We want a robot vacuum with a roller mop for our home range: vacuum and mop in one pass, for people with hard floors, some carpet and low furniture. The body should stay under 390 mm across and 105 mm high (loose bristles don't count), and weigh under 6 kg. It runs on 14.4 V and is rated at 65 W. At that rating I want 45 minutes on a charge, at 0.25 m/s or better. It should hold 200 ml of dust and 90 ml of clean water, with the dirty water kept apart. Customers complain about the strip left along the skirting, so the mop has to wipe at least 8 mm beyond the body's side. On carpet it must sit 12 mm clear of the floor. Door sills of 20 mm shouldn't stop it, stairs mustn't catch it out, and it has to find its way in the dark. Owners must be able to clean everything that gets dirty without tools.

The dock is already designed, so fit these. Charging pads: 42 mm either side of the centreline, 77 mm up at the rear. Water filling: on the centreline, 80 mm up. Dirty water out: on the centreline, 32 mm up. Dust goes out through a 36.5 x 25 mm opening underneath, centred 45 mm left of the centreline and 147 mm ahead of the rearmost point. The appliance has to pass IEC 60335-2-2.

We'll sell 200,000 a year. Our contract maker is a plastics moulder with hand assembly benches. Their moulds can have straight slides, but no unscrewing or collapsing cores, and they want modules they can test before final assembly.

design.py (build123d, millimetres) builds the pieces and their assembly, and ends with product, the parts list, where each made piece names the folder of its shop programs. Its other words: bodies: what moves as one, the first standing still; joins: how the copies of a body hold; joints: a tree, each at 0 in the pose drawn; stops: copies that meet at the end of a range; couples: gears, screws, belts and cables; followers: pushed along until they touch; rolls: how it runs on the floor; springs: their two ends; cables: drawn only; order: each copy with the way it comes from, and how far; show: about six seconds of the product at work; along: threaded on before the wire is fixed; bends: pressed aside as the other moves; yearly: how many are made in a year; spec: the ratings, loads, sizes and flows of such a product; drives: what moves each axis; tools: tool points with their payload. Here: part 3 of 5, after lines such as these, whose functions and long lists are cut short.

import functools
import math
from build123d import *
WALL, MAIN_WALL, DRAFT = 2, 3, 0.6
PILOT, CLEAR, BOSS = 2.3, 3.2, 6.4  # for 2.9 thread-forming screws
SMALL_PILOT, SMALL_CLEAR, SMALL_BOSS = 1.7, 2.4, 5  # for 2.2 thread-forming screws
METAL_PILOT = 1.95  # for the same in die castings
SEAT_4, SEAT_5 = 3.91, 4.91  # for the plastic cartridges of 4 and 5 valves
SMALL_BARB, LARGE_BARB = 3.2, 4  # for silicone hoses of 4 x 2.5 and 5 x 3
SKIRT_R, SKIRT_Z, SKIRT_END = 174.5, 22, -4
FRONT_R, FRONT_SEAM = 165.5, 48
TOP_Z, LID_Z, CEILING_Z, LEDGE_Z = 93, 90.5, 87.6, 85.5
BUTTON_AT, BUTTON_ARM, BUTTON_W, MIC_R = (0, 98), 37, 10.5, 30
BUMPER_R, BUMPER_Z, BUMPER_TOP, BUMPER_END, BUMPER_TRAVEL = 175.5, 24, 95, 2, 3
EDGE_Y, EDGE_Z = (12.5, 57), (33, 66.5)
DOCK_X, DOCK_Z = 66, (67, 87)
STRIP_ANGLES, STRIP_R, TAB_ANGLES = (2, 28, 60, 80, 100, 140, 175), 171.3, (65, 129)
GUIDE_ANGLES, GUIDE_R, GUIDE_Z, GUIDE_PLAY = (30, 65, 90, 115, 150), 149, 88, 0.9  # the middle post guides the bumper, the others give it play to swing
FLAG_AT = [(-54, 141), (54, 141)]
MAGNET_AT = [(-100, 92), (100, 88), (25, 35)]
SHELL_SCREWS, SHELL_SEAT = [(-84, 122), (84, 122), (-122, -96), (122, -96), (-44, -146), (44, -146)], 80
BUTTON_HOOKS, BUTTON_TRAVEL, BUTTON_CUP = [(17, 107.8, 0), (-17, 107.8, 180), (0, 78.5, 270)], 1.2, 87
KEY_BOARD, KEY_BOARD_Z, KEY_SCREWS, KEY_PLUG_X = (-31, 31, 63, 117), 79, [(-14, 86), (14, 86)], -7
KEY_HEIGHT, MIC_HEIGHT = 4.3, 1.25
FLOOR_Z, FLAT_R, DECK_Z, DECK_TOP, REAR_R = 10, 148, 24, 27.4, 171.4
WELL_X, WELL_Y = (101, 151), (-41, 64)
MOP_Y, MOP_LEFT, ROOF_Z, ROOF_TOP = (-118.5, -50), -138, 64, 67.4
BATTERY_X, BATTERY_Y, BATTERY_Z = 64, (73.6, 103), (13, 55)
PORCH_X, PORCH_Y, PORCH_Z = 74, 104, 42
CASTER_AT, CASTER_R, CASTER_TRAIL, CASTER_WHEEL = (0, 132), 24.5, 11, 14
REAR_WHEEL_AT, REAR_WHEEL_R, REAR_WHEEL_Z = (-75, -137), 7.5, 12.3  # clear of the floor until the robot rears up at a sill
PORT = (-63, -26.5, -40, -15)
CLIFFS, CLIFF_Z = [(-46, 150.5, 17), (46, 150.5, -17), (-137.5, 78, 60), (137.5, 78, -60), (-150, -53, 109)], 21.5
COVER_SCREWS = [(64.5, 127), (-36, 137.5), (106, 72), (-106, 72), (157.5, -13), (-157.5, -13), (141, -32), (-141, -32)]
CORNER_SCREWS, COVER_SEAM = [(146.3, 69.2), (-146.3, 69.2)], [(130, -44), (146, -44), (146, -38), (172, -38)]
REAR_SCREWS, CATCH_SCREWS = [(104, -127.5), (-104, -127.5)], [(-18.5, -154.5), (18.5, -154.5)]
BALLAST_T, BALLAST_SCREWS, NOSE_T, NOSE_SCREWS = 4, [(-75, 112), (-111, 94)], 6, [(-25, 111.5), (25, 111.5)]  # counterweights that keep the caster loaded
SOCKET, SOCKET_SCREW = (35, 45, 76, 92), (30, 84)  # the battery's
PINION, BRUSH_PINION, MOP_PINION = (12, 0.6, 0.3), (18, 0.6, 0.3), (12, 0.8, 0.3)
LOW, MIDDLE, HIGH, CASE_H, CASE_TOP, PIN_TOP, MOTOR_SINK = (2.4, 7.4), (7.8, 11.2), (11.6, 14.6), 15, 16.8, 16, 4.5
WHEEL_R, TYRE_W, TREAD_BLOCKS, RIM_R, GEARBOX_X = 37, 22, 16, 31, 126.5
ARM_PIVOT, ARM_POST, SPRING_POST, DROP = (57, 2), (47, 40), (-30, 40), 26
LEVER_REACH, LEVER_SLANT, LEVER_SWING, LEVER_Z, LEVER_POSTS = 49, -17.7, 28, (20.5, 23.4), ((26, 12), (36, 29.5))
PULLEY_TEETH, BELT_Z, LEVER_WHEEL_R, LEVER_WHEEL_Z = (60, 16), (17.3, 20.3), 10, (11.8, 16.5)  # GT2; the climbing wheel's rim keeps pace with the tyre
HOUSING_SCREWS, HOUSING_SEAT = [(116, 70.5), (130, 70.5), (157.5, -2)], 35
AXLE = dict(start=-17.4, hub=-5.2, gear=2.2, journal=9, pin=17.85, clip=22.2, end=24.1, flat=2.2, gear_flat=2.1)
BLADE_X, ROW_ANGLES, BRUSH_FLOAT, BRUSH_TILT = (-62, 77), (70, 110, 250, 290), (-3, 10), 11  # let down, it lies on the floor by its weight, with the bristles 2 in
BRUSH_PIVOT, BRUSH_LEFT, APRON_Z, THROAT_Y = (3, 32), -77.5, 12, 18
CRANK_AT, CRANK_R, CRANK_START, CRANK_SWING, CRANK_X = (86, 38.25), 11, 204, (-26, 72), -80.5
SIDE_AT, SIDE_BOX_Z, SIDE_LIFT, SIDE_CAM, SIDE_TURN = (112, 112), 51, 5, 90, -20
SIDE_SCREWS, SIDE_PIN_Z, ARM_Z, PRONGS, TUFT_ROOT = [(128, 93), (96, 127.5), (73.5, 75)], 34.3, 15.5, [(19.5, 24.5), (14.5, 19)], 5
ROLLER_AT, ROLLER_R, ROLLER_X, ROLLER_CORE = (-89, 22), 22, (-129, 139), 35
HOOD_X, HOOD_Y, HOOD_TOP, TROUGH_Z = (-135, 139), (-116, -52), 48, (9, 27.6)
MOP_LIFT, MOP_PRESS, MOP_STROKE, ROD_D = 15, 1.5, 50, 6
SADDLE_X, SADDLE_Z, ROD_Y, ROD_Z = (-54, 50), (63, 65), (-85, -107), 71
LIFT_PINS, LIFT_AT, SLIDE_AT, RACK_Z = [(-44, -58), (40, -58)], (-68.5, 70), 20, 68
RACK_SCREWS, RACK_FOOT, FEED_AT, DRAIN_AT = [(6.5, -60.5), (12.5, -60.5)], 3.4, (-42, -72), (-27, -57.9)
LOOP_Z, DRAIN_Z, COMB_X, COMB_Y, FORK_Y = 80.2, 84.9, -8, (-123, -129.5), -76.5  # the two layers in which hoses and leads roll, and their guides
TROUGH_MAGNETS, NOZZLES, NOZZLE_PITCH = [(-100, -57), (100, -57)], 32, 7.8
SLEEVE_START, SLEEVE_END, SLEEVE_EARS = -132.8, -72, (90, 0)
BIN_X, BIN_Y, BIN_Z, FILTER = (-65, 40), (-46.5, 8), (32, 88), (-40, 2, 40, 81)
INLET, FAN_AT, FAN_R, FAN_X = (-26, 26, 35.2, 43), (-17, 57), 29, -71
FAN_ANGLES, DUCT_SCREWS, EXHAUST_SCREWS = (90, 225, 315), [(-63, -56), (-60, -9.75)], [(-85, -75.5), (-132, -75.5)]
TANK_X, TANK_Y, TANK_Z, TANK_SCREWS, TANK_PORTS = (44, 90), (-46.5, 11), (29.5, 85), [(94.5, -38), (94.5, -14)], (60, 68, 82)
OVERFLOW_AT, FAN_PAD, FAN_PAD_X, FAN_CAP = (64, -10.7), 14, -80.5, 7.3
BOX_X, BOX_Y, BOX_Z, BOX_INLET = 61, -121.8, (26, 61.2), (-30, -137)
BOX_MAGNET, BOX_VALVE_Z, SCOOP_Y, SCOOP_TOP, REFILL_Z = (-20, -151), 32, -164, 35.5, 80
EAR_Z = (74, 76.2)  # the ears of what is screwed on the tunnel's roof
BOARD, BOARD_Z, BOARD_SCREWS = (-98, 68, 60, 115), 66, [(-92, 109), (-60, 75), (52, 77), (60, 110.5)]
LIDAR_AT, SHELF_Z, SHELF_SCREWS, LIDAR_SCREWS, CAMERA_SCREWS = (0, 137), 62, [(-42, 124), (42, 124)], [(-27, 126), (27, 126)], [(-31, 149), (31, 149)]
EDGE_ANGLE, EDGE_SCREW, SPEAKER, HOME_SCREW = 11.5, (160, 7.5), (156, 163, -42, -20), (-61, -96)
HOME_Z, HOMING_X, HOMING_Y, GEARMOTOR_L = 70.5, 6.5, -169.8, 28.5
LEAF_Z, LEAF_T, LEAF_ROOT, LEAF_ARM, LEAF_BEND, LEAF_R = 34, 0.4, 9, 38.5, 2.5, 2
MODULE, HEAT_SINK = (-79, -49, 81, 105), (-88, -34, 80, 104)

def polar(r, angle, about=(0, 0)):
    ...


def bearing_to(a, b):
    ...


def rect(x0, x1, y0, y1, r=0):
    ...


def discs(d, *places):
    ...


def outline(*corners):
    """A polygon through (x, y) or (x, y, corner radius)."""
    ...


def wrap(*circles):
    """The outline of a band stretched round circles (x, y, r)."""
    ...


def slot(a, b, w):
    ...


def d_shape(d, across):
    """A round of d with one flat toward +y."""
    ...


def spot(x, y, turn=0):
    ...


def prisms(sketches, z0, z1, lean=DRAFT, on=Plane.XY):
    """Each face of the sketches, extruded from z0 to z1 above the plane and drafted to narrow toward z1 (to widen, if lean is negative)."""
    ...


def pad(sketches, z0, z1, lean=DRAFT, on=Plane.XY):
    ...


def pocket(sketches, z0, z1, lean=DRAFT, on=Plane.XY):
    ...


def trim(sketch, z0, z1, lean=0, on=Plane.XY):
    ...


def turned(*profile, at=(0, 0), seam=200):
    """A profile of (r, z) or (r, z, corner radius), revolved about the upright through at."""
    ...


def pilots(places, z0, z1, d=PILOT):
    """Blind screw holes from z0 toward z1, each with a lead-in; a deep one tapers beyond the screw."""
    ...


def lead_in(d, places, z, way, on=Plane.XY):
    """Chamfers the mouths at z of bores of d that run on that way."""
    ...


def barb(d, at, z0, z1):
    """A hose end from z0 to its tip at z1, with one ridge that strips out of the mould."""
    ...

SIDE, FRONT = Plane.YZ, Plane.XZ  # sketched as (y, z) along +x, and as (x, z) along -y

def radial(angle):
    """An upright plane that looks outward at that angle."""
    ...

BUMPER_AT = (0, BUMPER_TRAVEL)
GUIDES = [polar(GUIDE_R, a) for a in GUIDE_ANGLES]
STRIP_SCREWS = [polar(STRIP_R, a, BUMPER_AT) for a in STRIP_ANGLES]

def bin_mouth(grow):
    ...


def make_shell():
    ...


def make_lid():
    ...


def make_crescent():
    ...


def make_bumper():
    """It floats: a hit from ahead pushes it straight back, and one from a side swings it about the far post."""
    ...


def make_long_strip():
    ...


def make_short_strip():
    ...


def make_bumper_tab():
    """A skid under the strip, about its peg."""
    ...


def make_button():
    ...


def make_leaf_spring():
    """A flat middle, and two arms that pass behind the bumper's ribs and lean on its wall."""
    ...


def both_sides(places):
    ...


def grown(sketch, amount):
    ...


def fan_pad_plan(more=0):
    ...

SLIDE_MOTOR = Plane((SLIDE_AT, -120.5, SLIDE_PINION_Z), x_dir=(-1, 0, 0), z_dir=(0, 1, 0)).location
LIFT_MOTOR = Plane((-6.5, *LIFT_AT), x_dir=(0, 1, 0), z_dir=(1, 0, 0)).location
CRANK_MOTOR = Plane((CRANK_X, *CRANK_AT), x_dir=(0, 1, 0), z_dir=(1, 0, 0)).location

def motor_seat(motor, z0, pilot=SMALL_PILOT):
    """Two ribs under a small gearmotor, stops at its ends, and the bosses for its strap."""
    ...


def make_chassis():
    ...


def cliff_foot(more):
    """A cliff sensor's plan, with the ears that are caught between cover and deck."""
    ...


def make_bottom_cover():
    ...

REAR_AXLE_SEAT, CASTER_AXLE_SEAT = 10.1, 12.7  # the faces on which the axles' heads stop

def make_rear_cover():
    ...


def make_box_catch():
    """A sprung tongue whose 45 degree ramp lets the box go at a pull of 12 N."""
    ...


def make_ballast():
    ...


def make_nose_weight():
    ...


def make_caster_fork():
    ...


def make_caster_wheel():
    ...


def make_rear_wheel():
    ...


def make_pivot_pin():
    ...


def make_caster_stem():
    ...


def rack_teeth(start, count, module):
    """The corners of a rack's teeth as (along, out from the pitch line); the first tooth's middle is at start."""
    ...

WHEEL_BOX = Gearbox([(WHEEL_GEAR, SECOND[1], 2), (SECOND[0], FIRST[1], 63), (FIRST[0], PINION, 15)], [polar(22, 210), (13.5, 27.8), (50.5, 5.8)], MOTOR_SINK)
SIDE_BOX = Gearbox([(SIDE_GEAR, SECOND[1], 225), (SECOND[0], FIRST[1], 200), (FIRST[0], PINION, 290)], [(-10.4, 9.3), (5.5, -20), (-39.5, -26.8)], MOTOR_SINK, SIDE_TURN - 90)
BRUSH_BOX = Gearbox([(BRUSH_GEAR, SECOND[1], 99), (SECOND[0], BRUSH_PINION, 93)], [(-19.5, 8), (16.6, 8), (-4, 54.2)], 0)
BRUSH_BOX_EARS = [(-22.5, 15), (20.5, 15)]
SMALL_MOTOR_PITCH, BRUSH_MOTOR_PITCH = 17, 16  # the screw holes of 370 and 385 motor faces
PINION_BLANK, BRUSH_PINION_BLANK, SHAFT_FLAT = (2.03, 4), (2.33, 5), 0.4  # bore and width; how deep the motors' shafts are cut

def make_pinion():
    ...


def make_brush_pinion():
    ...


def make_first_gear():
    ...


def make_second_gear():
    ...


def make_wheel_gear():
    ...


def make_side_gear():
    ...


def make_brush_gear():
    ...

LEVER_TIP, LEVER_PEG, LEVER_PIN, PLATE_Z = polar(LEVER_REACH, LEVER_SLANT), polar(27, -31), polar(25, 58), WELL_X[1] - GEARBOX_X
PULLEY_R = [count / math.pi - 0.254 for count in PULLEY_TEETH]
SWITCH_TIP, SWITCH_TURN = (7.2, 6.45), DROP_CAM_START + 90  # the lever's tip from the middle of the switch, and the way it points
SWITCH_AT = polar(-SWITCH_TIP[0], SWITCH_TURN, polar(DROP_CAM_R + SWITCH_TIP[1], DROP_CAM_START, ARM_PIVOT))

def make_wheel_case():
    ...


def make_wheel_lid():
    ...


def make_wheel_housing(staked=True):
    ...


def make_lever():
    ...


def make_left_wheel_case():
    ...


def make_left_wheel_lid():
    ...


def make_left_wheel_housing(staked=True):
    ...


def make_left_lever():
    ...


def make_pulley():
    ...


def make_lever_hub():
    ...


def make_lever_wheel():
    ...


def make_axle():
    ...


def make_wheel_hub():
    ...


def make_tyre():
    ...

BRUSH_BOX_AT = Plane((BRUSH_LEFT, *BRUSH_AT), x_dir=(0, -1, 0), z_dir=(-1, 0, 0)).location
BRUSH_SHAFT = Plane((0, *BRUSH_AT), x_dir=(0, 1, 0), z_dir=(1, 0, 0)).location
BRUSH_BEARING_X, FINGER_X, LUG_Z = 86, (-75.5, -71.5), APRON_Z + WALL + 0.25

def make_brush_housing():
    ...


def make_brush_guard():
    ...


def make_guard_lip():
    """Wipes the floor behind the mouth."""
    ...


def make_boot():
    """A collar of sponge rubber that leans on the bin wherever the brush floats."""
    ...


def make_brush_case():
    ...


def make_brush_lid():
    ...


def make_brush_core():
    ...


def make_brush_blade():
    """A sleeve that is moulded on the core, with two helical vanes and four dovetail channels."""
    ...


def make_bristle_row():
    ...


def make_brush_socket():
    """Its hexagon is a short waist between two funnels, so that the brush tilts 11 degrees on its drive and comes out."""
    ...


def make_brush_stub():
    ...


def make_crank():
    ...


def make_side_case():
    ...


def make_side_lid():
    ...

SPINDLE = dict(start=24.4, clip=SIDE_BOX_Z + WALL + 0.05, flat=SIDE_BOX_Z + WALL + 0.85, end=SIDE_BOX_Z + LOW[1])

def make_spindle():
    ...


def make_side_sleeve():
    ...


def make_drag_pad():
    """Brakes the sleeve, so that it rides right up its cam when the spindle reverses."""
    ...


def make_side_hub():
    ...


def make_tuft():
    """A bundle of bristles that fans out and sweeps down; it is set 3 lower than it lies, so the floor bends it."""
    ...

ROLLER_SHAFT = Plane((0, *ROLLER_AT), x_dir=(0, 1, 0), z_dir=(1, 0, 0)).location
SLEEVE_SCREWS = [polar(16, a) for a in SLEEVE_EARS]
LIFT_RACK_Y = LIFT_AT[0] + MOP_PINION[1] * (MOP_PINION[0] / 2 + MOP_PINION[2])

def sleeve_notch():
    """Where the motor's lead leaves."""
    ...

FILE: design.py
def make_motor_sleeve():  # its mouth and the two motor screws are potted with silicone, which isn't drawn
    x0 = SLEEVE_START
    with BuildPart() as p:
        pad(discs(30), x0, SLEEVE_END, 0.65)
        pad([slot(at, (at[0] * 0.8, at[1] * 0.8), 4.8) for at in SLEEVE_SCREWS], x0, x0 + 3.5, 1)
        pad(discs(10.6), SLEEVE_END - 1, SLEEVE_END + 2.2, 0)
        pocket(discs(25.7), x0, SLEEVE_END - WALL, 0.65)
        pocket(discs(7.96), SLEEVE_END, SLEEVE_END + 3, 0)
        lead_in(7.96, [(0, 0)], SLEEVE_END + 2.2, -1)
        pocket([discs(5), discs(2.7, (0, 8.5), (0, -8.5))], SLEEVE_END - 3, SLEEVE_END, 0)
        pocket(discs(SMALL_PILOT, *SLEEVE_SCREWS), x0, x0 + 3.5, 0)
        add(sleeve_notch(), mode=Mode.SUBTRACT)
    return p.part


def make_coupling():
    with BuildPart() as p:
        pad(rect(-5, 5, -5, 5, 1.5), -68.5, -60, 1)
        pocket(d_shape(3.96, 3.46), -69, -60, 0)
    return p.part


def make_roller_core():
    with BuildPart() as p:
        pad(discs(ROLLER_CORE) - discs(ROLLER_CORE - 3), ROLLER_X[0] + 1.2, ROLLER_X[1], 0)
    return p.part


def make_roller_pile():
    (x0, x1), r = ROLLER_X, ROLLER_R
    with BuildPart() as p:
        add(turned((ROLLER_CORE / 2, x0), (r - 4, x0), (r, x0 + 4), (r, x1 - 4), (r - 4, x1), (ROLLER_CORE / 2, x1)))
    return p.part


def make_roller_hub():
    with BuildPart() as p:
        pad(discs(ROLLER_CORE - 3.2), -59.5, -57.5, 0)
        pad(discs(ROLLER_CORE - 3.2) - discs(ROLLER_CORE - 6.6), -59.5, -68, 0.6)
        pad(rect(-7, 7, -7, 7, 3), -59.5, -68, 0.6)
        pocket(rect(-5.15, 5.15, -5.15, 5.15, 1.5), -68, -59.5, 0.6)
    return p.part


def make_roller_plug():
    x1 = ROLLER_X[1]
    with BuildPart() as p:
        pad(discs(ROLLER_CORE - 3.2), x1, x1 - 9, 0.6)
        pocket(discs(ROLLER_CORE - 6.6) - discs(14.6), x1, x1 - 7.2, 1)
        add(turned((0, x1), (6.1, x1), (5.48, x1 - 3), (5.48, x1 - 6), (4.4, x1 - 6), (3.8, x1 - 7.2), (0, x1 - 7.2)), mode=Mode.SUBTRACT)
    return p.part


def make_saddle():
    (x0, x1), (z0, z1), module = SADDLE_X, SADDLE_Z, MOP_PINION[1]
    start = SLIDE_AT - 21.5 * math.pi * module
    rack = [(u, RACK_Z + h) for u, h in rack_teeth(start, 25, module)]
    with BuildPart() as p:
        pad(rect(x0, x1, MOP_Y[0] + 1.5, MOP_Y[1] - 1.5, 2), z0, z1, 0)
        add(prisms(outline((rack[0][0], z1 - 1), *rack, (rack[-1][0], z1 - 1)), 112, 117, 0, FRONT)[0] & prisms(rect(x0, x1, -116.6, -112.5), z1 - 1, RACK_Z + 2, 1.5)[0])
        pad([rect(x + 0.2, x + 3.8, y - 5.2, y + 5.2) for x in (x0, x1 - 4) for y in ROD_Y], z1 - 1, ROD_Z + 5.2, 1.5)
        pad([rect(x0 + 3, x1 - 3, y - 0.7, y + 0.7) for y in (-79, -91)], z1 - 1, z1 + 2.5, 1)
        pad(discs(8.4, *LIFT_PINS), z1 - 1, 74, 1.5)
        pad(rect(x0 + 0.2, x0 + 6, HOME_SCREW[1] - 0.8, HOME_SCREW[1] + 0.8), z1 - 1, HOME_Z + 5.5, 1)
        motor_seat(LIFT_MOTOR, z1, METAL_PILOT)
        # forks that steer the two hoses, and let them slip as the mop rises
        pad([rect(DRAIN_AT[0] + side * 2.6, DRAIN_AT[0] + side * 4.8, FORK_Y - 3.6, FORK_Y) for side in (-1, 1)], z1 - 1, DRAIN_Z + 2, 1)
        pad([rect(FEED_AT[0] + side * 2.1, FEED_AT[0] + side * 4.2, FORK_Y - 3.6, FORK_Y) for side in (-1, 1)], z1 - 1, LOOP_Z + 1.6, 1)
        pocket(discs(ROD_D + 0.1, *[(y, ROD_Z) for y in ROD_Y]), x0 - 1, x1 + 1, 0, SIDE)
        pocket(discs(3.97, *LIFT_PINS), z0, 75, 0)
        lead_in(3.97, LIFT_PINS, 74, -1)
        pocket([rect(-4, 24, -76, -56.5, 2), rect(-34, -10, -103.5, -94, 3), discs(7.4, DRAIN_AT), discs(6.4, FEED_AT)], z0, z1, 0)
    return p.part


RACK_CHEEK = 3.3


def make_lift_rack():
    """Its tab stops the roller's way down, and its cheek keeps the pinion on its shaft."""
    module, back, tab = MOP_PINION[1], LIFT_RACK_Y + 4.4, SADDLE_Z[1] + MOP_PRESS
    rack = [(LIFT_RACK_Y - h, u) for u, h in rack_teeth(LIFT_AT[1] - 6.5 * math.pi * module, 8, module)]
    with BuildPart() as p:
        pad(outline((back, HOOD_TOP), (rack[0][0], HOOD_TOP), *rack, (back, rack[-1][1]), (back, tab + 2.5), (-53.5, tab + 2.5), (-53.5, tab), (back, tab)), -3, RACK_CHEEK, 0, SIDE)
        pad(rect(LIFT_RACK_Y - 2.6, LIFT_RACK_Y + 2, rack[0][1], rack[-1][1]), RACK_CHEEK, RACK_CHEEK + 1, 0, SIDE)
        pad(outline((-3, -63.5), (RACK_CHEEK, -63.5), (15.5, -63.2), (15.5, -57.8), (RACK_CHEEK, -57.5), (-3, -57.5)), HOOD_TOP, HOOD_TOP + RACK_FOOT, 0)
        pocket(discs(SMALL_CLEAR, *RACK_SCREWS), HOOD_TOP, HOOD_TOP + RACK_FOOT, 0)
    return p.part


ROD_X, ROD_HEAD, ROD_CHAMFER = (SADDLE_X[0] - 8, SADDLE_X[1] + MOP_STROKE + 6), (7, 2), 0.8


def make_guide_rod():
    """Its point finds the eyes, and its head stops on the right lug."""
    (x0, x1), (d, high), r = ROD_X, ROD_HEAD, ROD_D / 2
    with BuildPart() as p:
        add(turned((0, x0), (r - ROD_CHAMFER, x0), (r, x0 + ROD_CHAMFER), (r, x1), (d / 2, x1), (d / 2, x1 + high - ROD_CHAMFER), (r, x1 + high - ROD_CHAMFER), (r - ROD_CHAMFER, x1 + high), (0, x1 + high)))
    return p.part


def make_motor_strap():
    with BuildPart() as p:
        pad(rect(-12.5, 12.5, -4.5, 4.5, 2), 0, 1, 0)
        pocket(discs(SMALL_CLEAR, (-8.7, 0), (8.7, 0)), 0, 1, 0)
    return p.part


# ---------------------------------------------------------------- air and water

FAN_SCREWS = [polar(17, a, FAN_AT) for a in FAN_ANGLES]
BOX_WALL, TANK_WALL, SEAL_T, SEAL_SQUEEZE = 3, 2.2, 2, 0.45
DUCT_X = (FAN_X + 1, BIN_X[0] - 1.4)
GASKET_SEAT = Plane((BIN_X[0] - 2.05, 0, BIN_Z[1]), x_dir=(0, 1, 0), z_dir=(1, 0, 0)).rotated((0, -DRAFT, 0)).location * Pos(0, -BIN_Z[1])  # leans with the bin's wall
DUCT_FEET = list(zip(DUCT_SCREWS, (4, 3.45), (EAR_Z, (DECK_TOP, DECK_TOP + WALL))))  # screw, half width, heights


def make_bin():
    z0, z1 = BIN_Z
    with BuildPart() as p:
        pad(bin_mouth(0), z1, z0)
        pocket(bin_mouth(-BOX_WALL), z1, z0 + BOX_WALL)
        pocket(rect(*INLET, 2), -BIN_Y[1] - 1, -BIN_Y[1] + 4, 0, FRONT)
        pocket(rect(*FILTER, 2), BIN_X[0] - 1, BIN_X[0] + 4, 0, SIDE)
        pocket(grown(rect(*PORT, 2), -1.9) & rect(-58, 0, -50, -21), z0, z0 + BOX_WALL, 0)
    return p.part


@functools.cache
def make_bin_lid():
    z1 = BIN_Z[1]
    grips = [rect(x - 9, x + 9, -31, -7, 5) for x in (-25, 5)]
    with BuildPart() as p:
        pad(bin_mouth(0), z1, z1 + 2.3, 0)
        pad(bin_mouth(-BOX_WALL - SEAL_T) - rect(BIN_X[0] + 6.5, BIN_X[1] - 6.5, BIN_Y[0] + 6.5, BIN_Y[1] - 6.5, 0.5), z1, z1 - 3.5)
        pad([grown(g, 1.8) for g in grips], z1, z1 - 9, 2)
        pocket(grips, z1 + 2.3, z1 - 7, 2)
    return p.part


def lid_seal(wall, z):
    """A soft wedge round a lid's spigot; wall(t) is the plan t inside the vessel's wall."""
    with BuildPart() as p:
        pad(wall(-SEAL_SQUEEZE), z, z - 3, 12)
        pocket(wall(SEAL_T), z, z - 3)
    return p.part


def make_bin_seal():
    return lid_seal(lambda t: bin_mouth(-BOX_WALL - t), BIN_Z[1])


def make_port_flap():
    """A stiff plate on a thin hinge: the fan sucks it shut, and the dock sucks it open."""
    with BuildPart() as p:
        pad(rect(-61, -27, -39.5, -15.6, 2), 0, -2.5, 2)
        pocket(rect(-62, -26, -20, -18.4), -2.5, -0.8, 5)
    return p.part


def make_inlet_flap():
    """Hangs over the bin's inlet by its upper edge, and keeps the dirt in when the fan stops."""
    with BuildPart() as p:
        pad(rect(INLET[0] - 2, INLET[1] + 2, 0.1, 15, 1), 0, 0.5, 0)
    return p.part


def make_filter():
    y0, y1, z0, z1 = FILTER
    pleats = [(BIN_X[0] + (7.5 if k % 2 else 1.5), y0 + 1.5 + k * (y1 - y0 - 3) / 20) for k in range(21)]
    with BuildPart() as p:
        pad(grown(rect(*FILTER, 2), 0.1) - rect(y0 + 2, y1 - 2, z0 + 2, z1 - 2), BIN_X[0] + 0.5, BIN_X[0] + 9, 0, SIDE)
        pad(outline(*pleats, *[(x + 1.2, y) for x, y in pleats[::-1]]), z0 + 1.5, z1 - 1.5, 0)
    return p.part


def duct_rim(grow):
    return grown(rect(*FILTER, 2), grow)


def make_inlet_duct():
    x0, x1 = DUCT_X
    with BuildPart() as p:
        pad(duct_rim(4.5) + rect(-13.2, -6.3, DECK_TOP, 40) + rect(-60, -40, EAR_Z[0], 80), x0, x0 + 1.6, 0, SIDE)
        pad(duct_rim(4) - duct_rim(-1), x0 + 1.6, x1, 1, SIDE)
        pocket(duct_rim(4.5), 0, 2, 0, Plane(GASKET_SEAT))
        for (x, y), half, (z0, z1) in DUCT_FEET:
            pad(outline((x0, y - half), (-56, y - half + 0.3), (-56, y + half - 0.3), (x0, y + half)), z0, z1, 0)
        pad(discs(4.6, *FAN_SCREWS), x0, FAN_X, 0, SIDE)
        pocket([discs(24, FAN_AT), discs(SMALL_CLEAR, *FAN_SCREWS)], FAN_X, x0 + 1.6, 0, SIDE)
        pocket(discs(CLEAR, *DUCT_SCREWS), DECK_TOP, 77, 0)
    return p.part


def make_filter_gasket():
    """Seals on the bin, and holds the filter's frame in it against the suction."""
    with BuildPart() as p:
        pad(duct_rim(4.5) - duct_rim(-2), 0, 3, 0)
    return p.part


def make_fan_gasket():
    with BuildPart() as p:
        pad(discs(43.5, FAN_AT) - discs(24, FAN_AT), 0, 1.5, 0)
        pocket(discs(4.7, *FAN_SCREWS), 0, 1.5, 0)
    return p.part


def make_fan_pad():
    """One carries the fan on the deck, and one behind it takes the thrust of the filter's gasket to the chassis."""
    with BuildPart() as p:
        pad(fan_pad_plan(), 0, 2, 0)
    return p.part


EXHAUST_TOP = 87
FAN_OUTLET = (FAN_X - 19, FAN_X, 69, FAN_AT[1] + FAN_R)


def make_fan():
    x0, x1, z0, z1 = FAN_OUTLET
    with BuildPart() as p:
        pad(discs(2 * FAN_R, FAN_AT) + rect(-49.2, FAN_AT[0], z0, z1 - 0.01), x0, x1, 0, SIDE)
        pad(discs(32, FAN_AT), x0, x0 - FAN_CAP, 0, SIDE)
        pocket(discs(2 * FAN_R - 3, FAN_AT) + rect(-50, FAN_AT[0], z0 + 1.5, z1 - 1.6), x0 + 1.5, x1 - 5, 0, SIDE)
        pocket([discs(22, FAN_AT), discs(SMALL_PILOT, *FAN_SCREWS)], x1 - 5, x1, 0, SIDE)
        pocket(discs(4.05, FAN_AT), x0 - 6, x0 + 2, 0, SIDE)
    return p.part


def make_impeller():
    x0 = FAN_OUTLET[0]
    with BuildPart() as p:
        pad(discs(4), x0 - 5.8, x0 + 9, 0)
        pad(discs(42), x0 + 2.5, x0 + 4, 0)
        pad([spot(0, 0, 40 * k) * outline((8, 3), (20, -4), (20.3, -3), (8.5, 4)) for k in range(9)], x0 + 4, x0 + 13, 0)
    return p.part


def exhaust_plan(t=0):
    return outline((-71 - t, -49.3 - t, 3 - t), (-158 + t, -49.3 - t, 3 - t), (-158 + t, -57.5 + 0.3 * t), (-149 + 0.6 * t, -71 + t), (-71 - t, -71 + t, 3 - t))


def exhaust_ears():
    return [rect(x - 4, x + 4, y - 4, -70, 1) for x, y in EXHAUST_SCREWS]


def exhaust_mouths():
    return prisms([rect(FAN_OUTLET[0] + 1, FAN_X - 5, -53, -47), rect(-154.5, -141, -53, -47)], ROOF_TOP - 1, 84, 1)


def make_exhaust_duct():
    with BuildPart() as p:
        pad(exhaust_plan(), ROOF_TOP, EXHAUST_TOP)
        pad(exhaust_ears(), *EAR_Z, 0)
        pocket(exhaust_plan(WALL), ROOF_TOP, EXHAUST_TOP - WALL)
        add(exhaust_mouths(), mode=Mode.SUBTRACT)
        pocket(discs(CLEAR, *EXHAUST_SCREWS), *EAR_Z, 0)
    return p.part


def make_muffler():
    with BuildPart() as p:
        pad(rect(-146, -76, -68, -53, 1), 0, 3, 0)
    return p.part


def tank_plan(t=0):
    return rect(TANK_X[0] + t, TANK_X[1] - t, TANK_Y[0] + t, TANK_Y[1] - t, 4 - t)


TANK_PORT_Z, TANK_PORT_Y = 79, TANK_Y[0] - 1.5


def make_tank():
    z0, z1 = TANK_Z
    ports = [(x, TANK_PORT_Z) for x in TANK_PORTS]
    with BuildPart() as p:
        pad(tank_plan(), z1, z0)
        pad([rect(TANK_X[1] - 1, x + 3.6, y - 4, y + 4, 1) for x, y in TANK_SCREWS], z1 - WALL, z1, 0)
        pad(discs(7, *ports), -TANK_Y[0] - 1, -TANK_PORT_Y, 1, FRONT)
        pocket(tank_plan(TANK_WALL), z1, z0 + TANK_WALL)
        pocket(discs(SEAT_4, *ports), -TANK_PORT_Y, -TANK_Y[0] - 3, 0, FRONT)  # seats of the feed, refill and air valves
        lead_in(SEAT_4, ports, -TANK_PORT_Y, -1, FRONT)
        pocket(discs(CLEAR, *TANK_SCREWS), z1 - WALL, z1, 0)
        # a standpipe vents the tank, and overflows through a 0.5 jet and the bottom cover
        pad(discs(8.8, OVERFLOW_AT), z0 + 1, z1 - 1.5)
        pad(discs(5.2, OVERFLOW_AT), z0 + 1, FLOOR_Z + 2)
        pocket(discs(5.2, OVERFLOW_AT), z1, z0 + 1.2)
        pocket(discs(2.4, OVERFLOW_AT), FLOOR_Z, z0)
        pocket(discs(0.5, OVERFLOW_AT), z0 - 1, z0 + 2, 0)
    return p.part


def make_tank_lid():
    z1 = TANK_Z[1]
    with BuildPart() as p:
        pad(tank_plan(), z1, z1 + TANK_WALL, 0)
        pad(tank_plan(TANK_WALL + 0.1) - tank_plan(3.8), z1, z1 - 2, 0)
    return p.part


def make_check_valve():
    """A cartridge below its flange at z = 0, and a hose end above."""
    with BuildPart() as p:
        pad(discs(4), 0, -3.6, 0)
        pad(discs(5.4), 0, 0.8, 0)
        add(barb(SMALL_BARB, (0, 0), 0.8, 6.5))
        pocket(discs(2), -4, 7, 0)
    return p.part


def make_level_sensor():
    with BuildPart() as p:
        pad(rect(-5, 5, -17, 17, 1), 0, 1.5, 0)
    return p.part


def box_plan(t=0, face=0.9):
    return rect(-BOX_X + t, BOX_X - t, -200, BOX_Y - t) & discs(2 * (SKIRT_R - face - t))


def box_width():
    return rect(-DOCK_X - 0.3, DOCK_X + 0.3, -200, -100)


def box_face():
    with BuildPart() as p:
        add(turned((SKIRT_R - 2.2, SKIRT_Z), (SKIRT_R, SKIRT_Z), (SKIRT_R - 0.5, DOCK_Z[0] - 0.2), (SKIRT_R - 2.45, DOCK_Z[0] - 0.2), (SKIRT_R - 2.7, BOX_Z[1]), seam=90))
        trim(box_width(), SKIRT_Z, DOCK_Z[0], DRAFT)
    return p.part


def finger_scoop(t):
    return rect(-22 - t, 22 + t, -190, SCOOP_Y + t, 4 + t)


def make_dirty_box():
    z0, z1 = BOX_Z
    with BuildPart() as p:
        pad(box_plan(), z1, z0)
        add(box_face())
        pocket(box_plan(BOX_WALL), z1, z0 + BOX_WALL)
        pad(finger_scoop(2.4) & discs(2 * SKIRT_R - 3), z0 + 0.5, SCOOP_TOP + 2.4, 1)
        pocket(finger_scoop(0), SKIRT_Z - 1, SCOOP_TOP, 1)
        pocket(discs(SEAT_5, (0, BOX_VALVE_Z)), -SCOOP_Y + 1, -SCOOP_Y - 4, 0, FRONT)  # the dock sucks it empty through a valve here
        pad(rect(-8, 8, -131.45, -129.4), z0 + 0.5, z0 - 1.9, 0)
    return p.part


@functools.cache
def make_box_lid():
    z1, (x, y) = BOX_Z[1], BOX_INLET
    with BuildPart() as p:
        pad(box_plan(0, 2.9), z1, z1 + 1.8, 0)
        pad(box_plan(BOX_WALL + SEAL_T) - box_plan(6.5), z1, z1 - 3.5)
        pocket([discs(5, BOX_INLET), discs(1.5, (-x, y))], z1, z1 + 2, 0)  # inlet and vent
        pad(discs(9.4, BOX_MAGNET), z1, z1 - 2.8, 1)
        pocket(discs(6.1, BOX_MAGNET), z1 + 2, z1 - 1.3, 0)
    return p.part


def make_drain_valve():
    with BuildPart() as p:
        pad(discs(5), 0, -6, 0)
        pad(discs(6.4), 0, 1, 0)
        pocket(discs(3.4), -6, 1, 0)
    return p.part


def make_box_seal():
    return lid_seal(lambda t: box_plan(BOX_WALL + t), BOX_Z[1])


def make_inlet_seal():
    with BuildPart() as p:
        pad(discs(12) - discs(5), 0, 1.5, 0)
    return p.part


def make_pump_cradle():
    with BuildPart() as p:
        pad(discs(22.4), DECK_TOP, DECK_TOP + 24, 0)
        pocket(discs(17.6), DECK_TOP + 7, DECK_TOP + 24, 0)
        pocket(discs(15), DECK_TOP, DECK_TOP + 4.5, 0)
    return p.part


PUMP_PORT_Z = 81.5


def make_pump():
    with BuildPart() as p:
        pad(discs(18), DECK_TOP + 7, 64, 0)
        pad(rect(-9, 9, -9, 9, 4), 64, 85, 0)
        pad(discs(4, (-4, PUMP_PORT_Z), (4, PUMP_PORT_Z)), -8, -14, 0, FRONT)
        pocket(discs(2, (-4, PUMP_PORT_Z), (4, PUMP_PORT_Z)), -5, -14, 0, FRONT)
    return p.part


# ---------------------------------------------------------------- sensors and boards

FLAG_SCREWS = [(x, y - 14) for x, y in FLAG_AT]


def make_sensor_shelf():
    plan = rect(-76, 76, 116.5, CAMERA_Y - 0.2, 3) & discs(2 * FRONT_R - 1)
    with BuildPart() as p:
        pad(plan, SHELF_Z - MAIN_WALL, SHELF_Z, 2)
        pad(rect(-74, 74, 116.7, 119.5), SHELF_Z - 1, PORCH_Z, 1.2)
        pad(discs(3.4, (-68, 144), (68, 144)), SHELF_Z - 1, PORCH_Z, 1.2)
        pad([slot(at, (at[0], 122.6), 11.4) for at in SHELF_SCREWS], SHELF_Z - 1, PORCH_Z, 1.2)
        pocket(discs(7.6, *SHELF_SCREWS), SHELF_Z, PORCH_Z + WALL, 1.5)
        pocket(discs(CLEAR, *SHELF_SCREWS), PORCH_Z, PORCH_Z + 3, 0)
        pad(discs(SMALL_BOSS, *LIDAR_SCREWS, *CAMERA_SCREWS, *FLAG_SCREWS), SHELF_Z - 1, SHELF_Z - 6.5, 1)
        pilots([*LIDAR_SCREWS, *CAMERA_SCREWS, *FLAG_SCREWS], SHELF_Z, SHELF_Z - 5.3, METAL_PILOT)
        pocket(discs(33.8, LIDAR_AT), SHELF_Z - MAIN_WALL, SHELF_Z, 2)
    return p.part


def make_lidar():
    x, y = LIDAR_AT
    with BuildPart() as p:
        pad(rect(x - 21, x + 21, y - 18.5, y + 16, 4), SHELF_Z, 80, 0)
        pad([slot(at, (at[0] / 2, at[1]), 6) for at in LIDAR_SCREWS], SHELF_Z, SHELF_Z + WALL, 0)
        pocket(discs(SMALL_CLEAR, *LIDAR_SCREWS), SHELF_Z, SHELF_Z + WALL, 0)
        pocket(discs(12.1, LIDAR_AT), SHELF_Z, 72, 0)
    return p.part


def make_lidar_head():
    with BuildPart() as p:
        pad(discs(32), 47, SHELF_Z - 0.1, 0)
        fillet(p.edges().group_by(Axis.Z)[0], 2)
        pad(discs(12), SHELF_Z - 1, 71.9, 0)
        pocket(discs(7, (-5, 53), (5, 53)), -13, -17, 0, FRONT)
    return p.part


CAMERA_Y = 164.5


def make_camera():
    with BuildPart() as p:
        pad(rect(-38, 38, 154, CAMERA_Y), SHELF_Z, 81, 0)
        pad([slot(at, (at[0], 156), 6) for at in CAMERA_SCREWS], SHELF_Z, SHELF_Z + WALL, 0)
        pocket(discs(SMALL_CLEAR, *CAMERA_SCREWS), SHELF_Z, SHELF_Z + WALL, 0)
        pocket([discs(7, (0, 71)), discs(4, (-12, 71), (12, 71)), rect(-30, -23, 68, 74, 1), rect(23, 30, 68, 74, 1)], -CAMERA_Y, -CAMERA_Y + 1.5, 0, FRONT)
    return p.part

def make_camera_window():
    with BuildPart() as p:
        pad(rect(-41.5, 41.5, 58.5, 82, 3), -CAMERA_Y, -CAMERA_Y - 2.5, 2, FRONT)
        pocket(rect(-33, 33, 61.5, 79, 2), -CAMERA_Y - 2.5, -CAMERA_Y - 1.7, 20, FRONT)
    return p.part


def make_edge_sensor():
    with BuildPart() as p:
        pad(rect(-19.5, 20.5, EDGE_Z[0], 66), 162, 166.5, 0, radial(EDGE_ANGLE))
        pocket([discs(8, (-9, 50)), rect(5, 13, 42, 58, 1)], 165.5, 166.5, 0, radial(EDGE_ANGLE))
        pad(slot(EDGE_SCREW, (163.6, 15), 5), EDGE_Z[0], EDGE_Z[0] + WALL, 0)
        pocket(discs(SMALL_CLEAR, EDGE_SCREW), EDGE_Z[0], EDGE_Z[0] + WALL, 0)
    return p.part


def make_edge_window():
    with BuildPart() as p:
        pad(rect(-19.5, 20.5, EDGE_Z[0], 66, 1.5), 0, 1.8, 0)
        pocket(rect(-17, 15.5, 40, 61, 1), 1.8, 1.3, 20)
    return p.part


def bare_board(plan, holes, d):
    with BuildPart() as p:
        pad(rect(*plan, 3), 0, 1.6, 0)
        pocket(discs(d, *holes), 0, 1.6, 0)
    return p.part


def make_main_board():
    return bare_board(BOARD, BOARD_SCREWS, 3.2)


def make_key_board():
    return bare_board(KEY_BOARD, KEY_SCREWS, 2.7)


def make_key_switch():
    with BuildPart() as p:
        pad(rect(-3, 3, -3, 3), 0, 2.7, 0)
        pocket(discs(3.56), 0.3, 2.7, 0)
    return p.part


def make_key_stem():
    with BuildPart() as p:
        pad(discs(3.5), 0.6 + BUTTON_TRAVEL, KEY_HEIGHT, 0)
    return p.part


def make_vision_module():
    with BuildPart() as p:
        pad(rect(*MODULE), 0, 3.5, 0)
    return p.part


def sink_section():
    """The corners of the heat sink's extrusion, as (y, z)."""
    y0, y1 = HEAT_SINK[2:]
    fins = [(y0 + k * (y1 - y0 - 2) / 4 + u, z) for k in range(5) for u, z in ((0, 4), (0.3, 15), (1.7, 15), (2, 4))]
    return [(y0, 0), *fins, (y1, 0)]


def make_heat_sink():
    with BuildPart() as p:
        pad(outline(*sink_section()[::-1]), *HEAT_SINK[:2], 0, SIDE)
    return p.part


def make_battery():
    with BuildPart() as p:
        pad(rect(-BATTERY_X, BATTERY_X, *BATTERY_Y, 3), *BATTERY_Z, 0)
        pocket(rect(*SOCKET, 2), BATTERY_Z[1] - 8, BATTERY_Z[1], 0)
        pocket(rect(SOCKET_SCREW[0] - 4, SOCKET[0] + 1, SOCKET_SCREW[1] - 4.5, SOCKET_SCREW[1] + 4.5), BATTERY_Z[1] - 6, BATTERY_Z[1], 0)
    return p.part


def make_battery_socket():
    roof = BATTERY_Z[1] + 0.2
    with BuildPart() as p:
        pad(grown(rect(*SOCKET, 2), -0.1), roof - 8, roof + 8, 0)
        pad(slot(SOCKET_SCREW, (SOCKET[0] + 4, SOCKET_SCREW[1]), 7), roof - WALL, roof, 0)
        pocket(discs(SMALL_CLEAR, SOCKET_SCREW), roof - WALL, roof, 0)
    return p.part


def make_speaker():
    with BuildPart() as p:
        pad(rect(*SPEAKER), DECK_TOP, 60, 0)
        pocket(rect(SPEAKER[2] + 3, SPEAKER[3] - 3, 33, 57, 5), SPEAKER[1] - 1, SPEAKER[1], 0, SIDE)
    return p.part


def make_cliff_sensor():
    with BuildPart() as p:
        pad(rect(-8, 8, -4, 4), 0, 11, 0)
        pad(cliff_foot(0), 0, DECK_Z - CLIFF_Z - 0.04, 0)
        pocket([rect(-6, -0.8, -2.2, 2.2), rect(0.8, 6, -2.2, 2.2)], 0, 1, 0)
    return p.part


def make_carpet_sensor():
    with BuildPart() as p:
        pad(discs(12), 0, 10, 0)
    return p.part


def make_homing_sensor():
    """Looks along -z through the dock window."""
    with BuildPart() as p:
        pad(rect(-2.8, 2.8, -2.8, 2.8), 0, 3, 0)
    return p.part


def make_box_switch():
    with BuildPart() as p:
        pad(rect(-5, 5, -3, 3, 1), 0, 3, 0)
    return p.part


def make_light_barrier():
    """A slotted optical switch; its screw is at the origin, and the slot opens toward +y."""
    with BuildPart() as p:
        pad(rect(-5, 5, 3, 13), 0, 6.5, 0)
        pad(rect(-3, 3, -3, 4, 1), 0, WALL, 0)
        pocket([rect(-1.8, 1.8, 6, 14), discs(SMALL_CLEAR)], 0, 7, 0)
    return p.part


def make_drop_switch():
    """A lever microswitch, about the middle of its two fixing holes."""
    with BuildPart() as p:
        pad(rect(-6.4, 6.4, -4.5, 2), -2.9, 2.9, 0)
        pad(outline((-5.2, -4.4), (-5.2, -4.9), (SWITCH_TIP[0], -SWITCH_TIP[1]), (SWITCH_TIP[0], 0.4 - SWITCH_TIP[1])), -1.5, 1.5, 0)
        pocket(discs(2, (-3.25, 0), (3.25, 0)), -3, 3, 0)
    return p.part


# ---------------------------------------------------------------- bought motors and standard parts

def can_motor(d, length, boss, shaft, pitch, screw):
    """A motor's can behind its face at z = 0, with two tapped holes on x."""
    with BuildPart() as p:
        pad(discs(d), 0, -length, 0)
        chamfer(p.edges().group_by(Axis.Z)[-1], 0.6)
        pad(discs(boss), 0, 1.6, 0)
        pocket(discs(shaft + 0.06), -length, 2, 0)
        pocket(discs(screw, (-pitch / 2, 0), (pitch / 2, 0)), 0, -4, 0)
    return p.part


def make_wheel_motor():
    with BuildPart() as p:
        add(can_motor(24.4, 30.8, 6.4, 2, SMALL_MOTOR_PITCH, 3))
        pad(discs(24) - discs(15), -30.8, -31.8, 0)  # Hall board
    return p.part


def motor_shaft(d, z0, flat_from, z1, ring=0):
    with BuildPart() as p:
        pad(discs(d), z0, flat_from, 0)
        pad(d_shape(d, d - SHAFT_FLAT), flat_from, z1, 0)
        if ring:
            pad(discs(ring), z0, z0 + 2.6, 0)  # magnet ring
    return p.part


def make_gearmotor():
    with BuildPart() as p:
        pad(rect(-6, 6, -5, 5), 0, -9, 0)
        pad(discs(12) & rect(-7, 7, -5, 5), -9, -GEARMOTOR_L, 0)  # motor and encoder
        pad(discs(4), 0, 0.7, 0)
        pocket(discs(3.05), -6, 1, 0)
    return p.part


def d_shaft(d, z0, flat_from, z1):
    with BuildPart() as p:
        pad(discs(d), z0, flat_from, 0)
        pad(d_shape(d, d - 0.5), flat_from, z1, 0)
    return p.part


def make_roller_motor():
    with BuildPart() as p:
        pad(discs(24), 0, -55, 0)
        pocket(discs(4.05), -12, 0, 0)
        pocket(discs(2.5, (0, 8.5), (0, -8.5)), 0, -4.5, 0)
    return p.part


def make_screw(d, length, head, high, tip):
    with BuildPart() as p:
        add(turned((0, -length), (tip[0] / 2, -length), (d / 2, tip[1] - length), (d / 2, 0), (head / 2, 0), (head / 2, 0.55 * high), (0.32 * head, high), (0, high)))
        pocket([rect(-0.25 * head, 0.25 * head, -0.3, 0.3) + rect(-0.3, 0.3, -0.25 * head, 0.25 * head)], 0.5 * high, high, 0)
    return p.part


def make_ring(outer, bore, length):
    with BuildPart() as p:
        pad(discs(outer) - discs(bore) if bore else discs(outer), 0, length, 0)
    return p.part


def make_dowel(d, length):
    with BuildPart() as p:
        pad(discs(d), 0, length, 0)
        chamfer(p.edges().filter_by(GeomType.CIRCLE), 0.1 * d)
    return p.part


def make_axle_pin(d, length):
    """A chamfered pin under its flat head at z = 0."""
    with BuildPart() as p:
        add(turned((0, -length), (0.35 * d, -length), (d / 2, 0.25 * d - length), (d / 2, 0), (0.7 * d, 0), (0.7 * d, 0.25 * d), (0, 0.25 * d)))
    return p.part


def make_e_clip(outer, groove, t):
    with BuildPart() as p:
        pad(discs(outer) - discs(groove) - outline((0, -0.375 * groove), (0.6 * outer, -groove / 2), (0.6 * outer, groove / 2), (0, 0.375 * groove)), 0, t, 0)
    return p.part


def make_belt():  # its back only, without the teeth
    circles = lambda more: wrap((0, 0, PULLEY_R[0] + more), (LEVER_REACH, 0, PULLEY_R[1] + more))
    with BuildPart() as p:
        pad(circles(0.63) - circles(0), *BELT_Z, 0)
    return p.part


# Coil springs as (outside, wire, fitted length)
ARM_SPRING = (6, 0.8, math.dist(ARM_POST, SPRING_POST) - 4.1)
LEVER_SPRING = (3.2, 0.35, math.dist(*LEVER_POSTS) - 2.5)
BUTTON_SPRING = (7.5, 0.45, LID_Z + BUTTON_TRAVEL - BUTTON_CUP)


def coil(outer, wire, length):
    return make_ring(outer, outer - 2 * wire, length)


def make_arm_spring():
    return coil(*ARM_SPRING)


def make_lever_spring():
    return coil(*LEVER_SPRING)


def make_button_spring():
    return coil(*BUTTON_SPRING)


# ---------------------------------------------------------------- places

UP, DOWN, RIGHT, LEFT, AHEAD, BEHIND = [0, 0, 1], [0, 0, -1], [1, 0, 0], [-1, 0, 0], [0, 1, 0], [0, -1, 0]
SIDES, FLIP = (1, -1), Rot(180, 0, 0)
ARM_FRAME = {side: Plane((side * GEARBOX_X, 0, WHEEL_R), x_dir=(0, side, 0), z_dir=(side, 0, 0)).location for side in SIDES}
SIDE_FRAME = Pos(*SIDE_AT, SIDE_BOX_Z)
SMALL_MOTORS = (SLIDE_MOTOR, LIFT_MOTOR, CRANK_MOTOR)
CASTER_AXLE, REAR_AXLE = (CASTER_AT[0], CASTER_AT[1] - CASTER_TRAIL, CASTER_WHEEL), (*REAR_WHEEL_AT, REAR_WHEEL_Z)
ARM_SPRING_Z, LEVER_SPRING_Z, PINION_Z, BRUSH_PINION_Z = 20.5, 18.7, 10.8, 7
ROLLER_FACE, ROLLER_BEARING_X = SLEEVE_END - WALL, ROLLER_X[1] - 6
LEAN = math.tan(math.radians(DRAFT))
LEVEL_SENSORS = [Location((sum(TANK_X) / 2, TANK_Y[1] - 19 * LEAN, TANK_Z[1] - 19), (-90 - DRAFT, 0, 0)),
                 Location((-BOX_X - 3.8 + 19 * LEAN, -144, DECK_TOP + 18), (0, DRAFT - 90, 0)) * Rot(0, 0, 90)]


def on_arm(side, at=(0, 0), z=0, turn=0):
    """A place on the right wheel arm, or its mirror image on the left."""
    return ARM_FRAME[side] * Location((side * at[0], at[1], z), turn if side > 0 else 180 - turn)


def on_side(at=(0, 0), z=0, turn=0):
    return SIDE_FRAME * Location((*at, z), turn)


def on_brush(at=(0, 0), z=0, turn=0):
    return BRUSH_BOX_AT * Location((*at, z), turn)


def in_boxes(stage, z=0):
    """The place of a stage's gear in the right, left and side brush gearboxes."""
    return [on_arm(side, WHEEL_BOX.centres[stage], z, WHEEL_BOX.turns[stage]) for side in SIDES] + [on_side(SIDE_BOX.centres[stage], z, SIDE_BOX.turns[stage])]


def facing(point, way):
    return Plane(tuple(point), z_dir=way).location


def from_above(places, z):
    return [Pos(x, y, z) for x, y in places]


def from_below(places, z):
    return [Pos(x, y, z) * FLIP for x, y in places]


def hooked(side, a, b, z, post):
    """A pull spring between two posts of an arm: its place, and its two ends."""
    ends = [on_arm(side, polar(post / 2, bearing_to(u, v), u), z).position for u, v in ((a, b), (b, a))]
    return facing(ends[0], ends[1] - ends[0]), *[list(end) for end in ends]


ARM_HOOKS = [hooked(side, SPRING_POST, ARM_POST, ARM_SPRING_Z, 4.1) for side in SIDES]
LEVER_HOOKS = [hooked(side, *LEVER_POSTS[::-1], LEVER_SPRING_Z, 2.5) for side in SIDES]

if __name__ == "__main__":
    screw, nose_screw, ballast_screw = (make_screw(2.9, length, 5.5, 2.41, (0.6, 2.32)) for length in (9.5, 13, 16))
    small_screw, rack_screw = (make_screw(2.2, length, 4.2, 1.83, (0.4, 1.76)) for length in (6.5, 9.5))
    washer = make_ring(7, 3.2, 0.5)
    m3x5, m3x8 = (make_screw(3, length, 5.6, 2.4, (2.3, 0.36)) for length in (5, 8))
    m2_5x5 = make_screw(2.5, 5, 5, 2.1, (1.9, 0.3))
    magnet, gearmotor, gearmotor_shaft = make_ring(6, 0, 3), make_gearmotor(), d_shaft(3, -6, 1.5, 10)
    assembly = Compound(children=[
        make_chassis(),  # Chassis-1
        make_shell(),  # Shell-1
        make_lid(),  # Lid-1
        make_crescent(),  # Crescent-1
        make_bottom_cover(),  # Bottom cover-1
        make_rear_cover(),  # Rear cover-1
        make_box_catch(),  # Box catch-1
        *[Pos(0, 0, DECK_Z - k * BALLAST_T) * make_ballast() for k in (1, 2)],  # Ballast
        Pos(0, 0, PORCH_Z - MAIN_WALL - NOSE_T) * make_nose_weight(),  # Nose weight-1
        *[at * magnet for at in from_above(MAGNET_AT, 84.5) + from_above(MAGNET_AT, 87.6) + from_above([BOX_MAGNET], BOX_Z[1] - 1.3) + from_above(TROUGH_MAGNETS, TROUGH_Z[1] - 4) + from_above(TROUGH_MAGNETS, TROUGH_Z[1] - 0.9)],  # Magnet
        *[at * screw for at in from_above(SHELL_SCREWS, SHELL_SEAT)],  # Shell screw
        *[at * screw for at in from_below(COVER_SCREWS + REAR_SCREWS, DECK_Z - WALL)],  # Cover screw
        *[at * small_screw for at in from_below(CORNER_SCREWS, DECK_Z - 1.5)],  # Corner screw
        *[at * ballast_screw for at in from_below(BALLAST_SCREWS, DECK_Z - 2 * BALLAST_T)],  # Ballast screw
        *[at * nose_screw for at in from_below(NOSE_SCREWS, PORCH_Z - MAIN_WALL - NOSE_T)],  # Nose screw
        *[at * small_screw for at in from_below(CATCH_SCREWS, 19.5)],  # Catch screw
        # bumper and button
        make_bumper(),  # Bumper-1
        make_long_strip(),  # Long strip-1
        make_short_strip(),  # Short strip-1
        *[at * small_screw for at in from_below(STRIP_SCREWS, BUMPER_Z)],  # Strip screw
        *[Location((*polar(STRIP_R - 0.8, a, BUMPER_AT), BUMPER_Z), a) * make_bumper_tab() for a in TAB_ANGLES],  # Bumper tab
        *[at * make_ring(10, 2.4, 0.5) for at in from_above(GUIDES, GUIDE_Z)],  # Guide washer
        *[at * small_screw for at in from_above(GUIDES, GUIDE_Z + 0.5)],  # Guide screw
        make_leaf_spring(),  # Leaf spring-1
        *[facing((x, FRONT_R + LEAF_T, LEAF_Z), AHEAD) * small_screw for x in (-4, 4)],  # Leaf screw
        make_button(),  # Button-1
        Pos(*BUTTON_AT, BUTTON_CUP) * make_button_spring(),  # Button spring-1
        # casters
        Pos(*CASTER_AT) * make_caster_fork(),  # Caster fork-1
        Pos(*CASTER_AT, PORCH_Z + 1.6) * make_caster_stem(),  # Caster stem-1
        facing(CASTER_AXLE, RIGHT) * make_caster_wheel(),  # Caster wheel-1
        facing(CASTER_AXLE, RIGHT) * Pos(0, 0, CASTER_AXLE_SEAT) * make_axle_pin(3, 26),  # Caster axle-1
        facing(REAR_AXLE, RIGHT) * make_rear_wheel(),  # Rear wheel-1
        facing(REAR_AXLE, LEFT) * Pos(0, 0, REAR_AXLE_SEAT) * make_axle_pin(2, 20),  # Rear axle-1
        # wheel modules
        ARM_FRAME[1] * make_wheel_housing(),  # Right wheel housing-1
        ARM_FRAME[1] * make_wheel_case(),  # Right wheel case-1
        ARM_FRAME[1] * make_wheel_lid(),  # Right wheel lid-1
        ARM_FRAME[1] * make_lever(),  # Right lever-1
        ARM_FRAME[-1] * make_left_wheel_housing(),  # Left wheel housing-1
        ARM_FRAME[-1] * make_left_wheel_case(),  # Left wheel case-1
        ARM_FRAME[-1] * make_left_wheel_lid(),  # Left wheel lid-1
        ARM_FRAME[-1] * make_left_lever(),  # Left lever-1
        *[on_arm(side, ARM_PIVOT, -0.1) * FLIP * make_pivot_pin() for side in SIDES],  # Pivot pin
        *[at * make_arm_spring() for at, *ends in ARM_HOOKS],  # Arm spring
        *[on_arm(side, SWITCH_AT, 11.9, SWITCH_TURN) * Rot(180 if side > 0 else 0, 0, 0) * make_drop_switch() for side in SIDES],  # Drop switch
        *[on_arm(side, z=-5) * make_ring(13, 8.3, 5) for side in SIDES],  # Wheel bearing outer
        *[on_arm(side, z=-5) * make_ring(8.2, 6, 5) for side in SIDES],  # Wheel bearing inner
        *[on_arm(side) * make_axle() for side in SIDES],  # Axle
        *[on_arm(side) * make_wheel_gear() for side in SIDES],  # Wheel gear
        *[on_arm(side) * make_wheel_hub() for side in SIDES],  # Wheel hub
        *[on_arm(side) * make_tyre() for side in SIDES],  # Tyre
        *[on_arm(side, z=-19.5) * FLIP * m3x8 for side in SIDES],  # Hub screw
        *[on_arm(side, WHEEL_BOX.motor, MOTOR_SINK, WHEEL_BOX.motor_turn) * make_wheel_motor() for side in SIDES],  # Wheel motor
        *[at * motor_shaft(2, -29.1, PINION_Z, PINION_Z + 4, 14) for at in in_boxes(3)[:2]],  # Wheel rotor
        *[on_arm(side) * facing((0, -5, AXLE["pin"]), AHEAD) * make_dowel(1.51, 10) for side in SIDES],  # Pulley pin
        *[on_arm(side) * make_pulley() for side in SIDES],  # Pulley
        *[on_arm(side, turn=LEVER_SLANT) * make_belt() for side in SIDES],  # Belt
        *[on_arm(side, LEVER_TIP) * make_lever_wheel() for side in SIDES],  # Lever wheel
        *[on_arm(side, LEVER_TIP) * make_lever_hub() for side in SIDES],  # Lever hub
        *[on_arm(side, LEVER_TIP, LEVER_WHEEL_Z[0] - 0.1) * FLIP * washer for side in SIDES],  # Lever washer
        *[on_arm(side, LEVER_TIP, LEVER_WHEEL_Z[0] - 0.6) * FLIP * small_screw for side in SIDES],  # Lever screw
        *[at * make_lever_spring() for at, *ends in LEVER_HOOKS],  # Lever spring
        *[on_arm(side, z=AXLE["clip"] + 0.05) * make_e_clip(7, 3.2, 0.6) for side in SIDES],  # Axle clip
        *[at * screw for at in from_above(both_sides(HOUSING_SCREWS), HOUSING_SEAT + 2.4)],  # Housing screw
        # what the gearboxes share: right wheel, left wheel, side brush, main brush
        *[at * make_pinion() for at in in_boxes(3, PINION_Z)],  # Pinion
        *[at * make_first_gear() for at in in_boxes(2)],  # First gear
        *[at * make_second_gear() for at in [*in_boxes(1), on_brush(BRUSH_BOX.centres[1], 0, BRUSH_BOX.turns[1])]],  # Second gear
        *[at * make_dowel(2, 14) for at in in_boxes(2, PIN_TOP - 14)],  # First pin
        *[at * make_dowel(3, 16) for at in [*in_boxes(1, PIN_TOP - 16), on_brush(BRUSH_BOX.centres[1], PIN_TOP - 16)]],  # Second pin
        *[on_arm(side, at, MOTOR_SINK + 1.6) * m3x5 for side in SIDES for at in WHEEL_BOX.motor_screws(SMALL_MOTOR_PITCH)],  # Motor screw
        *[on_side(at, MOTOR_SINK + 1.6) * m3x5 for at in SIDE_BOX.motor_screws(SMALL_MOTOR_PITCH)],  # Motor screw
        *[on_arm(side, at, CASE_TOP) * small_screw for side in SIDES for at in WHEEL_BOX.screws],  # Lid screw
        *[on_side(at, CASE_TOP) * small_screw for at in SIDE_BOX.screws],  # Lid screw
        *[on_brush(at, CASE_TOP) * small_screw for at in BRUSH_BOX.screws],  # Lid screw
        # side brush
        on_side() * make_side_case(),  # Side case-1
        on_side() * make_side_lid(),  # Side lid-1
        on_side(turn=SIDE_BOX.turns[0]) * make_side_gear(),  # Side gear-1
        on_side(SIDE_BOX.motor, MOTOR_SINK, SIDE_BOX.motor_turn) * can_motor(24.4, 18.5, 6.4, 2, SMALL_MOTOR_PITCH, 3),  # Side motor-1
        in_boxes(3)[2] * motor_shaft(2, -14, PINION_Z, PINION_Z + 4),  # Side rotor-1
        spot(*SIDE_AT, SIDE_BOX.turns[0]) * make_spindle(),  # Spindle-1
        spot(*SIDE_AT, SIDE_TURN) * facing((-5, 0, SIDE_PIN_Z), RIGHT) * make_dowel(2.01, 10),  # Cross pin-1
        Location((*SIDE_AT, SPINDLE["clip"] + 0.02), 15) * make_e_clip(9, 4, 0.7),  # Spindle clip-1
        Pos(*SIDE_AT, 37) * make_drag_pad(),  # Drag pad-1
        spot(*SIDE_AT, SIDE_TURN) * make_side_sleeve(),  # Side sleeve-1
        spot(*SIDE_AT, SIDE_TURN) * make_side_hub(),  # Side hub-1
        *[spot(*SIDE_AT, SIDE_TURN) * at * make_tuft() for at in from_above(PRONGS, ARM_Z)],  # Tuft
        *[at * screw for at in from_above(SIDE_SCREWS, SIDE_BOX_Z + WALL)],  # Side screw
        # main brush
        make_brush_housing(),  # Brush housing-1
        make_brush_guard(),  # Brush guard-1
        make_guard_lip(),  # Guard lip-1
        make_boot(),  # Boot-1
        *[facing((side * (WELL_X[0] - 8), *BRUSH_PIVOT), (side, 0, 0)) * make_dowel(3, 8) for side in SIDES],  # Brush pivot
        on_brush() * make_brush_case(),  # Brush case-1
        on_brush() * make_brush_lid(),  # Brush lid-1
        on_brush() * make_brush_gear(),  # Brush gear-1
        on_brush(z=-5) * make_ring(16, 10.7, 5),  # Gear bearing outer-1
        on_brush(z=-5) * make_ring(10.6, 8, 5),  # Gear bearing inner-1
        on_brush(BRUSH_BOX.motor, 0, BRUSH_BOX.motor_turn) * can_motor(27.7, 38, 10, 2.3, BRUSH_MOTOR_PITCH, 2.5),  # Brush motor-1
        on_brush(BRUSH_BOX.motor, 0, BRUSH_BOX.turns[2]) * motor_shaft(2.3, -38, BRUSH_PINION_Z, BRUSH_PINION_Z + 5),  # Brush rotor-1
        on_brush(BRUSH_BOX.motor, BRUSH_PINION_Z, BRUSH_BOX.turns[2]) * make_brush_pinion(),  # Brush pinion-1
        *[on_brush(at, WALL) * m2_5x5 for at in BRUSH_BOX.motor_screws(BRUSH_MOTOR_PITCH)],  # Brush motor screw
        *[on_brush(at, WALL) * small_screw for at in BRUSH_BOX_EARS],  # Ear screw
        BRUSH_SHAFT * make_brush_core(),  # Brush core-1
        BRUSH_SHAFT * make_brush_socket(),  # Brush socket-1
        BRUSH_SHAFT * make_brush_stub(),  # Brush stub-1
        BRUSH_SHAFT * make_brush_blade(),  # Brush blade-1
        *[BRUSH_SHAFT * Rot(0, 0, a) * make_bristle_row() for a in ROW_ANGLES],  # Bristle row
        *[at * make_ring(11, 7, 5) for at in (BRUSH_SHAFT * Pos(0, 0, BRUSH_BEARING_X), ROLLER_SHAFT * Pos(0, 0, ROLLER_BEARING_X))],  # End bearing outer
        *[at * make_ring(6.9, 5, 5) for at in (BRUSH_SHAFT * Pos(0, 0, BRUSH_BEARING_X), ROLLER_SHAFT * Pos(0, 0, ROLLER_BEARING_X))],  # End bearing inner
        CRANK_MOTOR * Rot(0, 0, CRANK_START) * make_crank(),  # Crank-1
        # gearmotors of mop slide, mop lift and brush lift
        *[at * gearmotor for at in SMALL_MOTORS],  # Gearmotor
        *[at * Rot(0, 0, turn) * gearmotor_shaft for at, turn in zip(SMALL_MOTORS, (0, 0, CRANK_START))],  # Gearmotor shaft
        *[at * Location((0, 5, -8), (-90, 0, 0)) * make_motor_strap() for at in SMALL_MOTORS],  # Motor strap
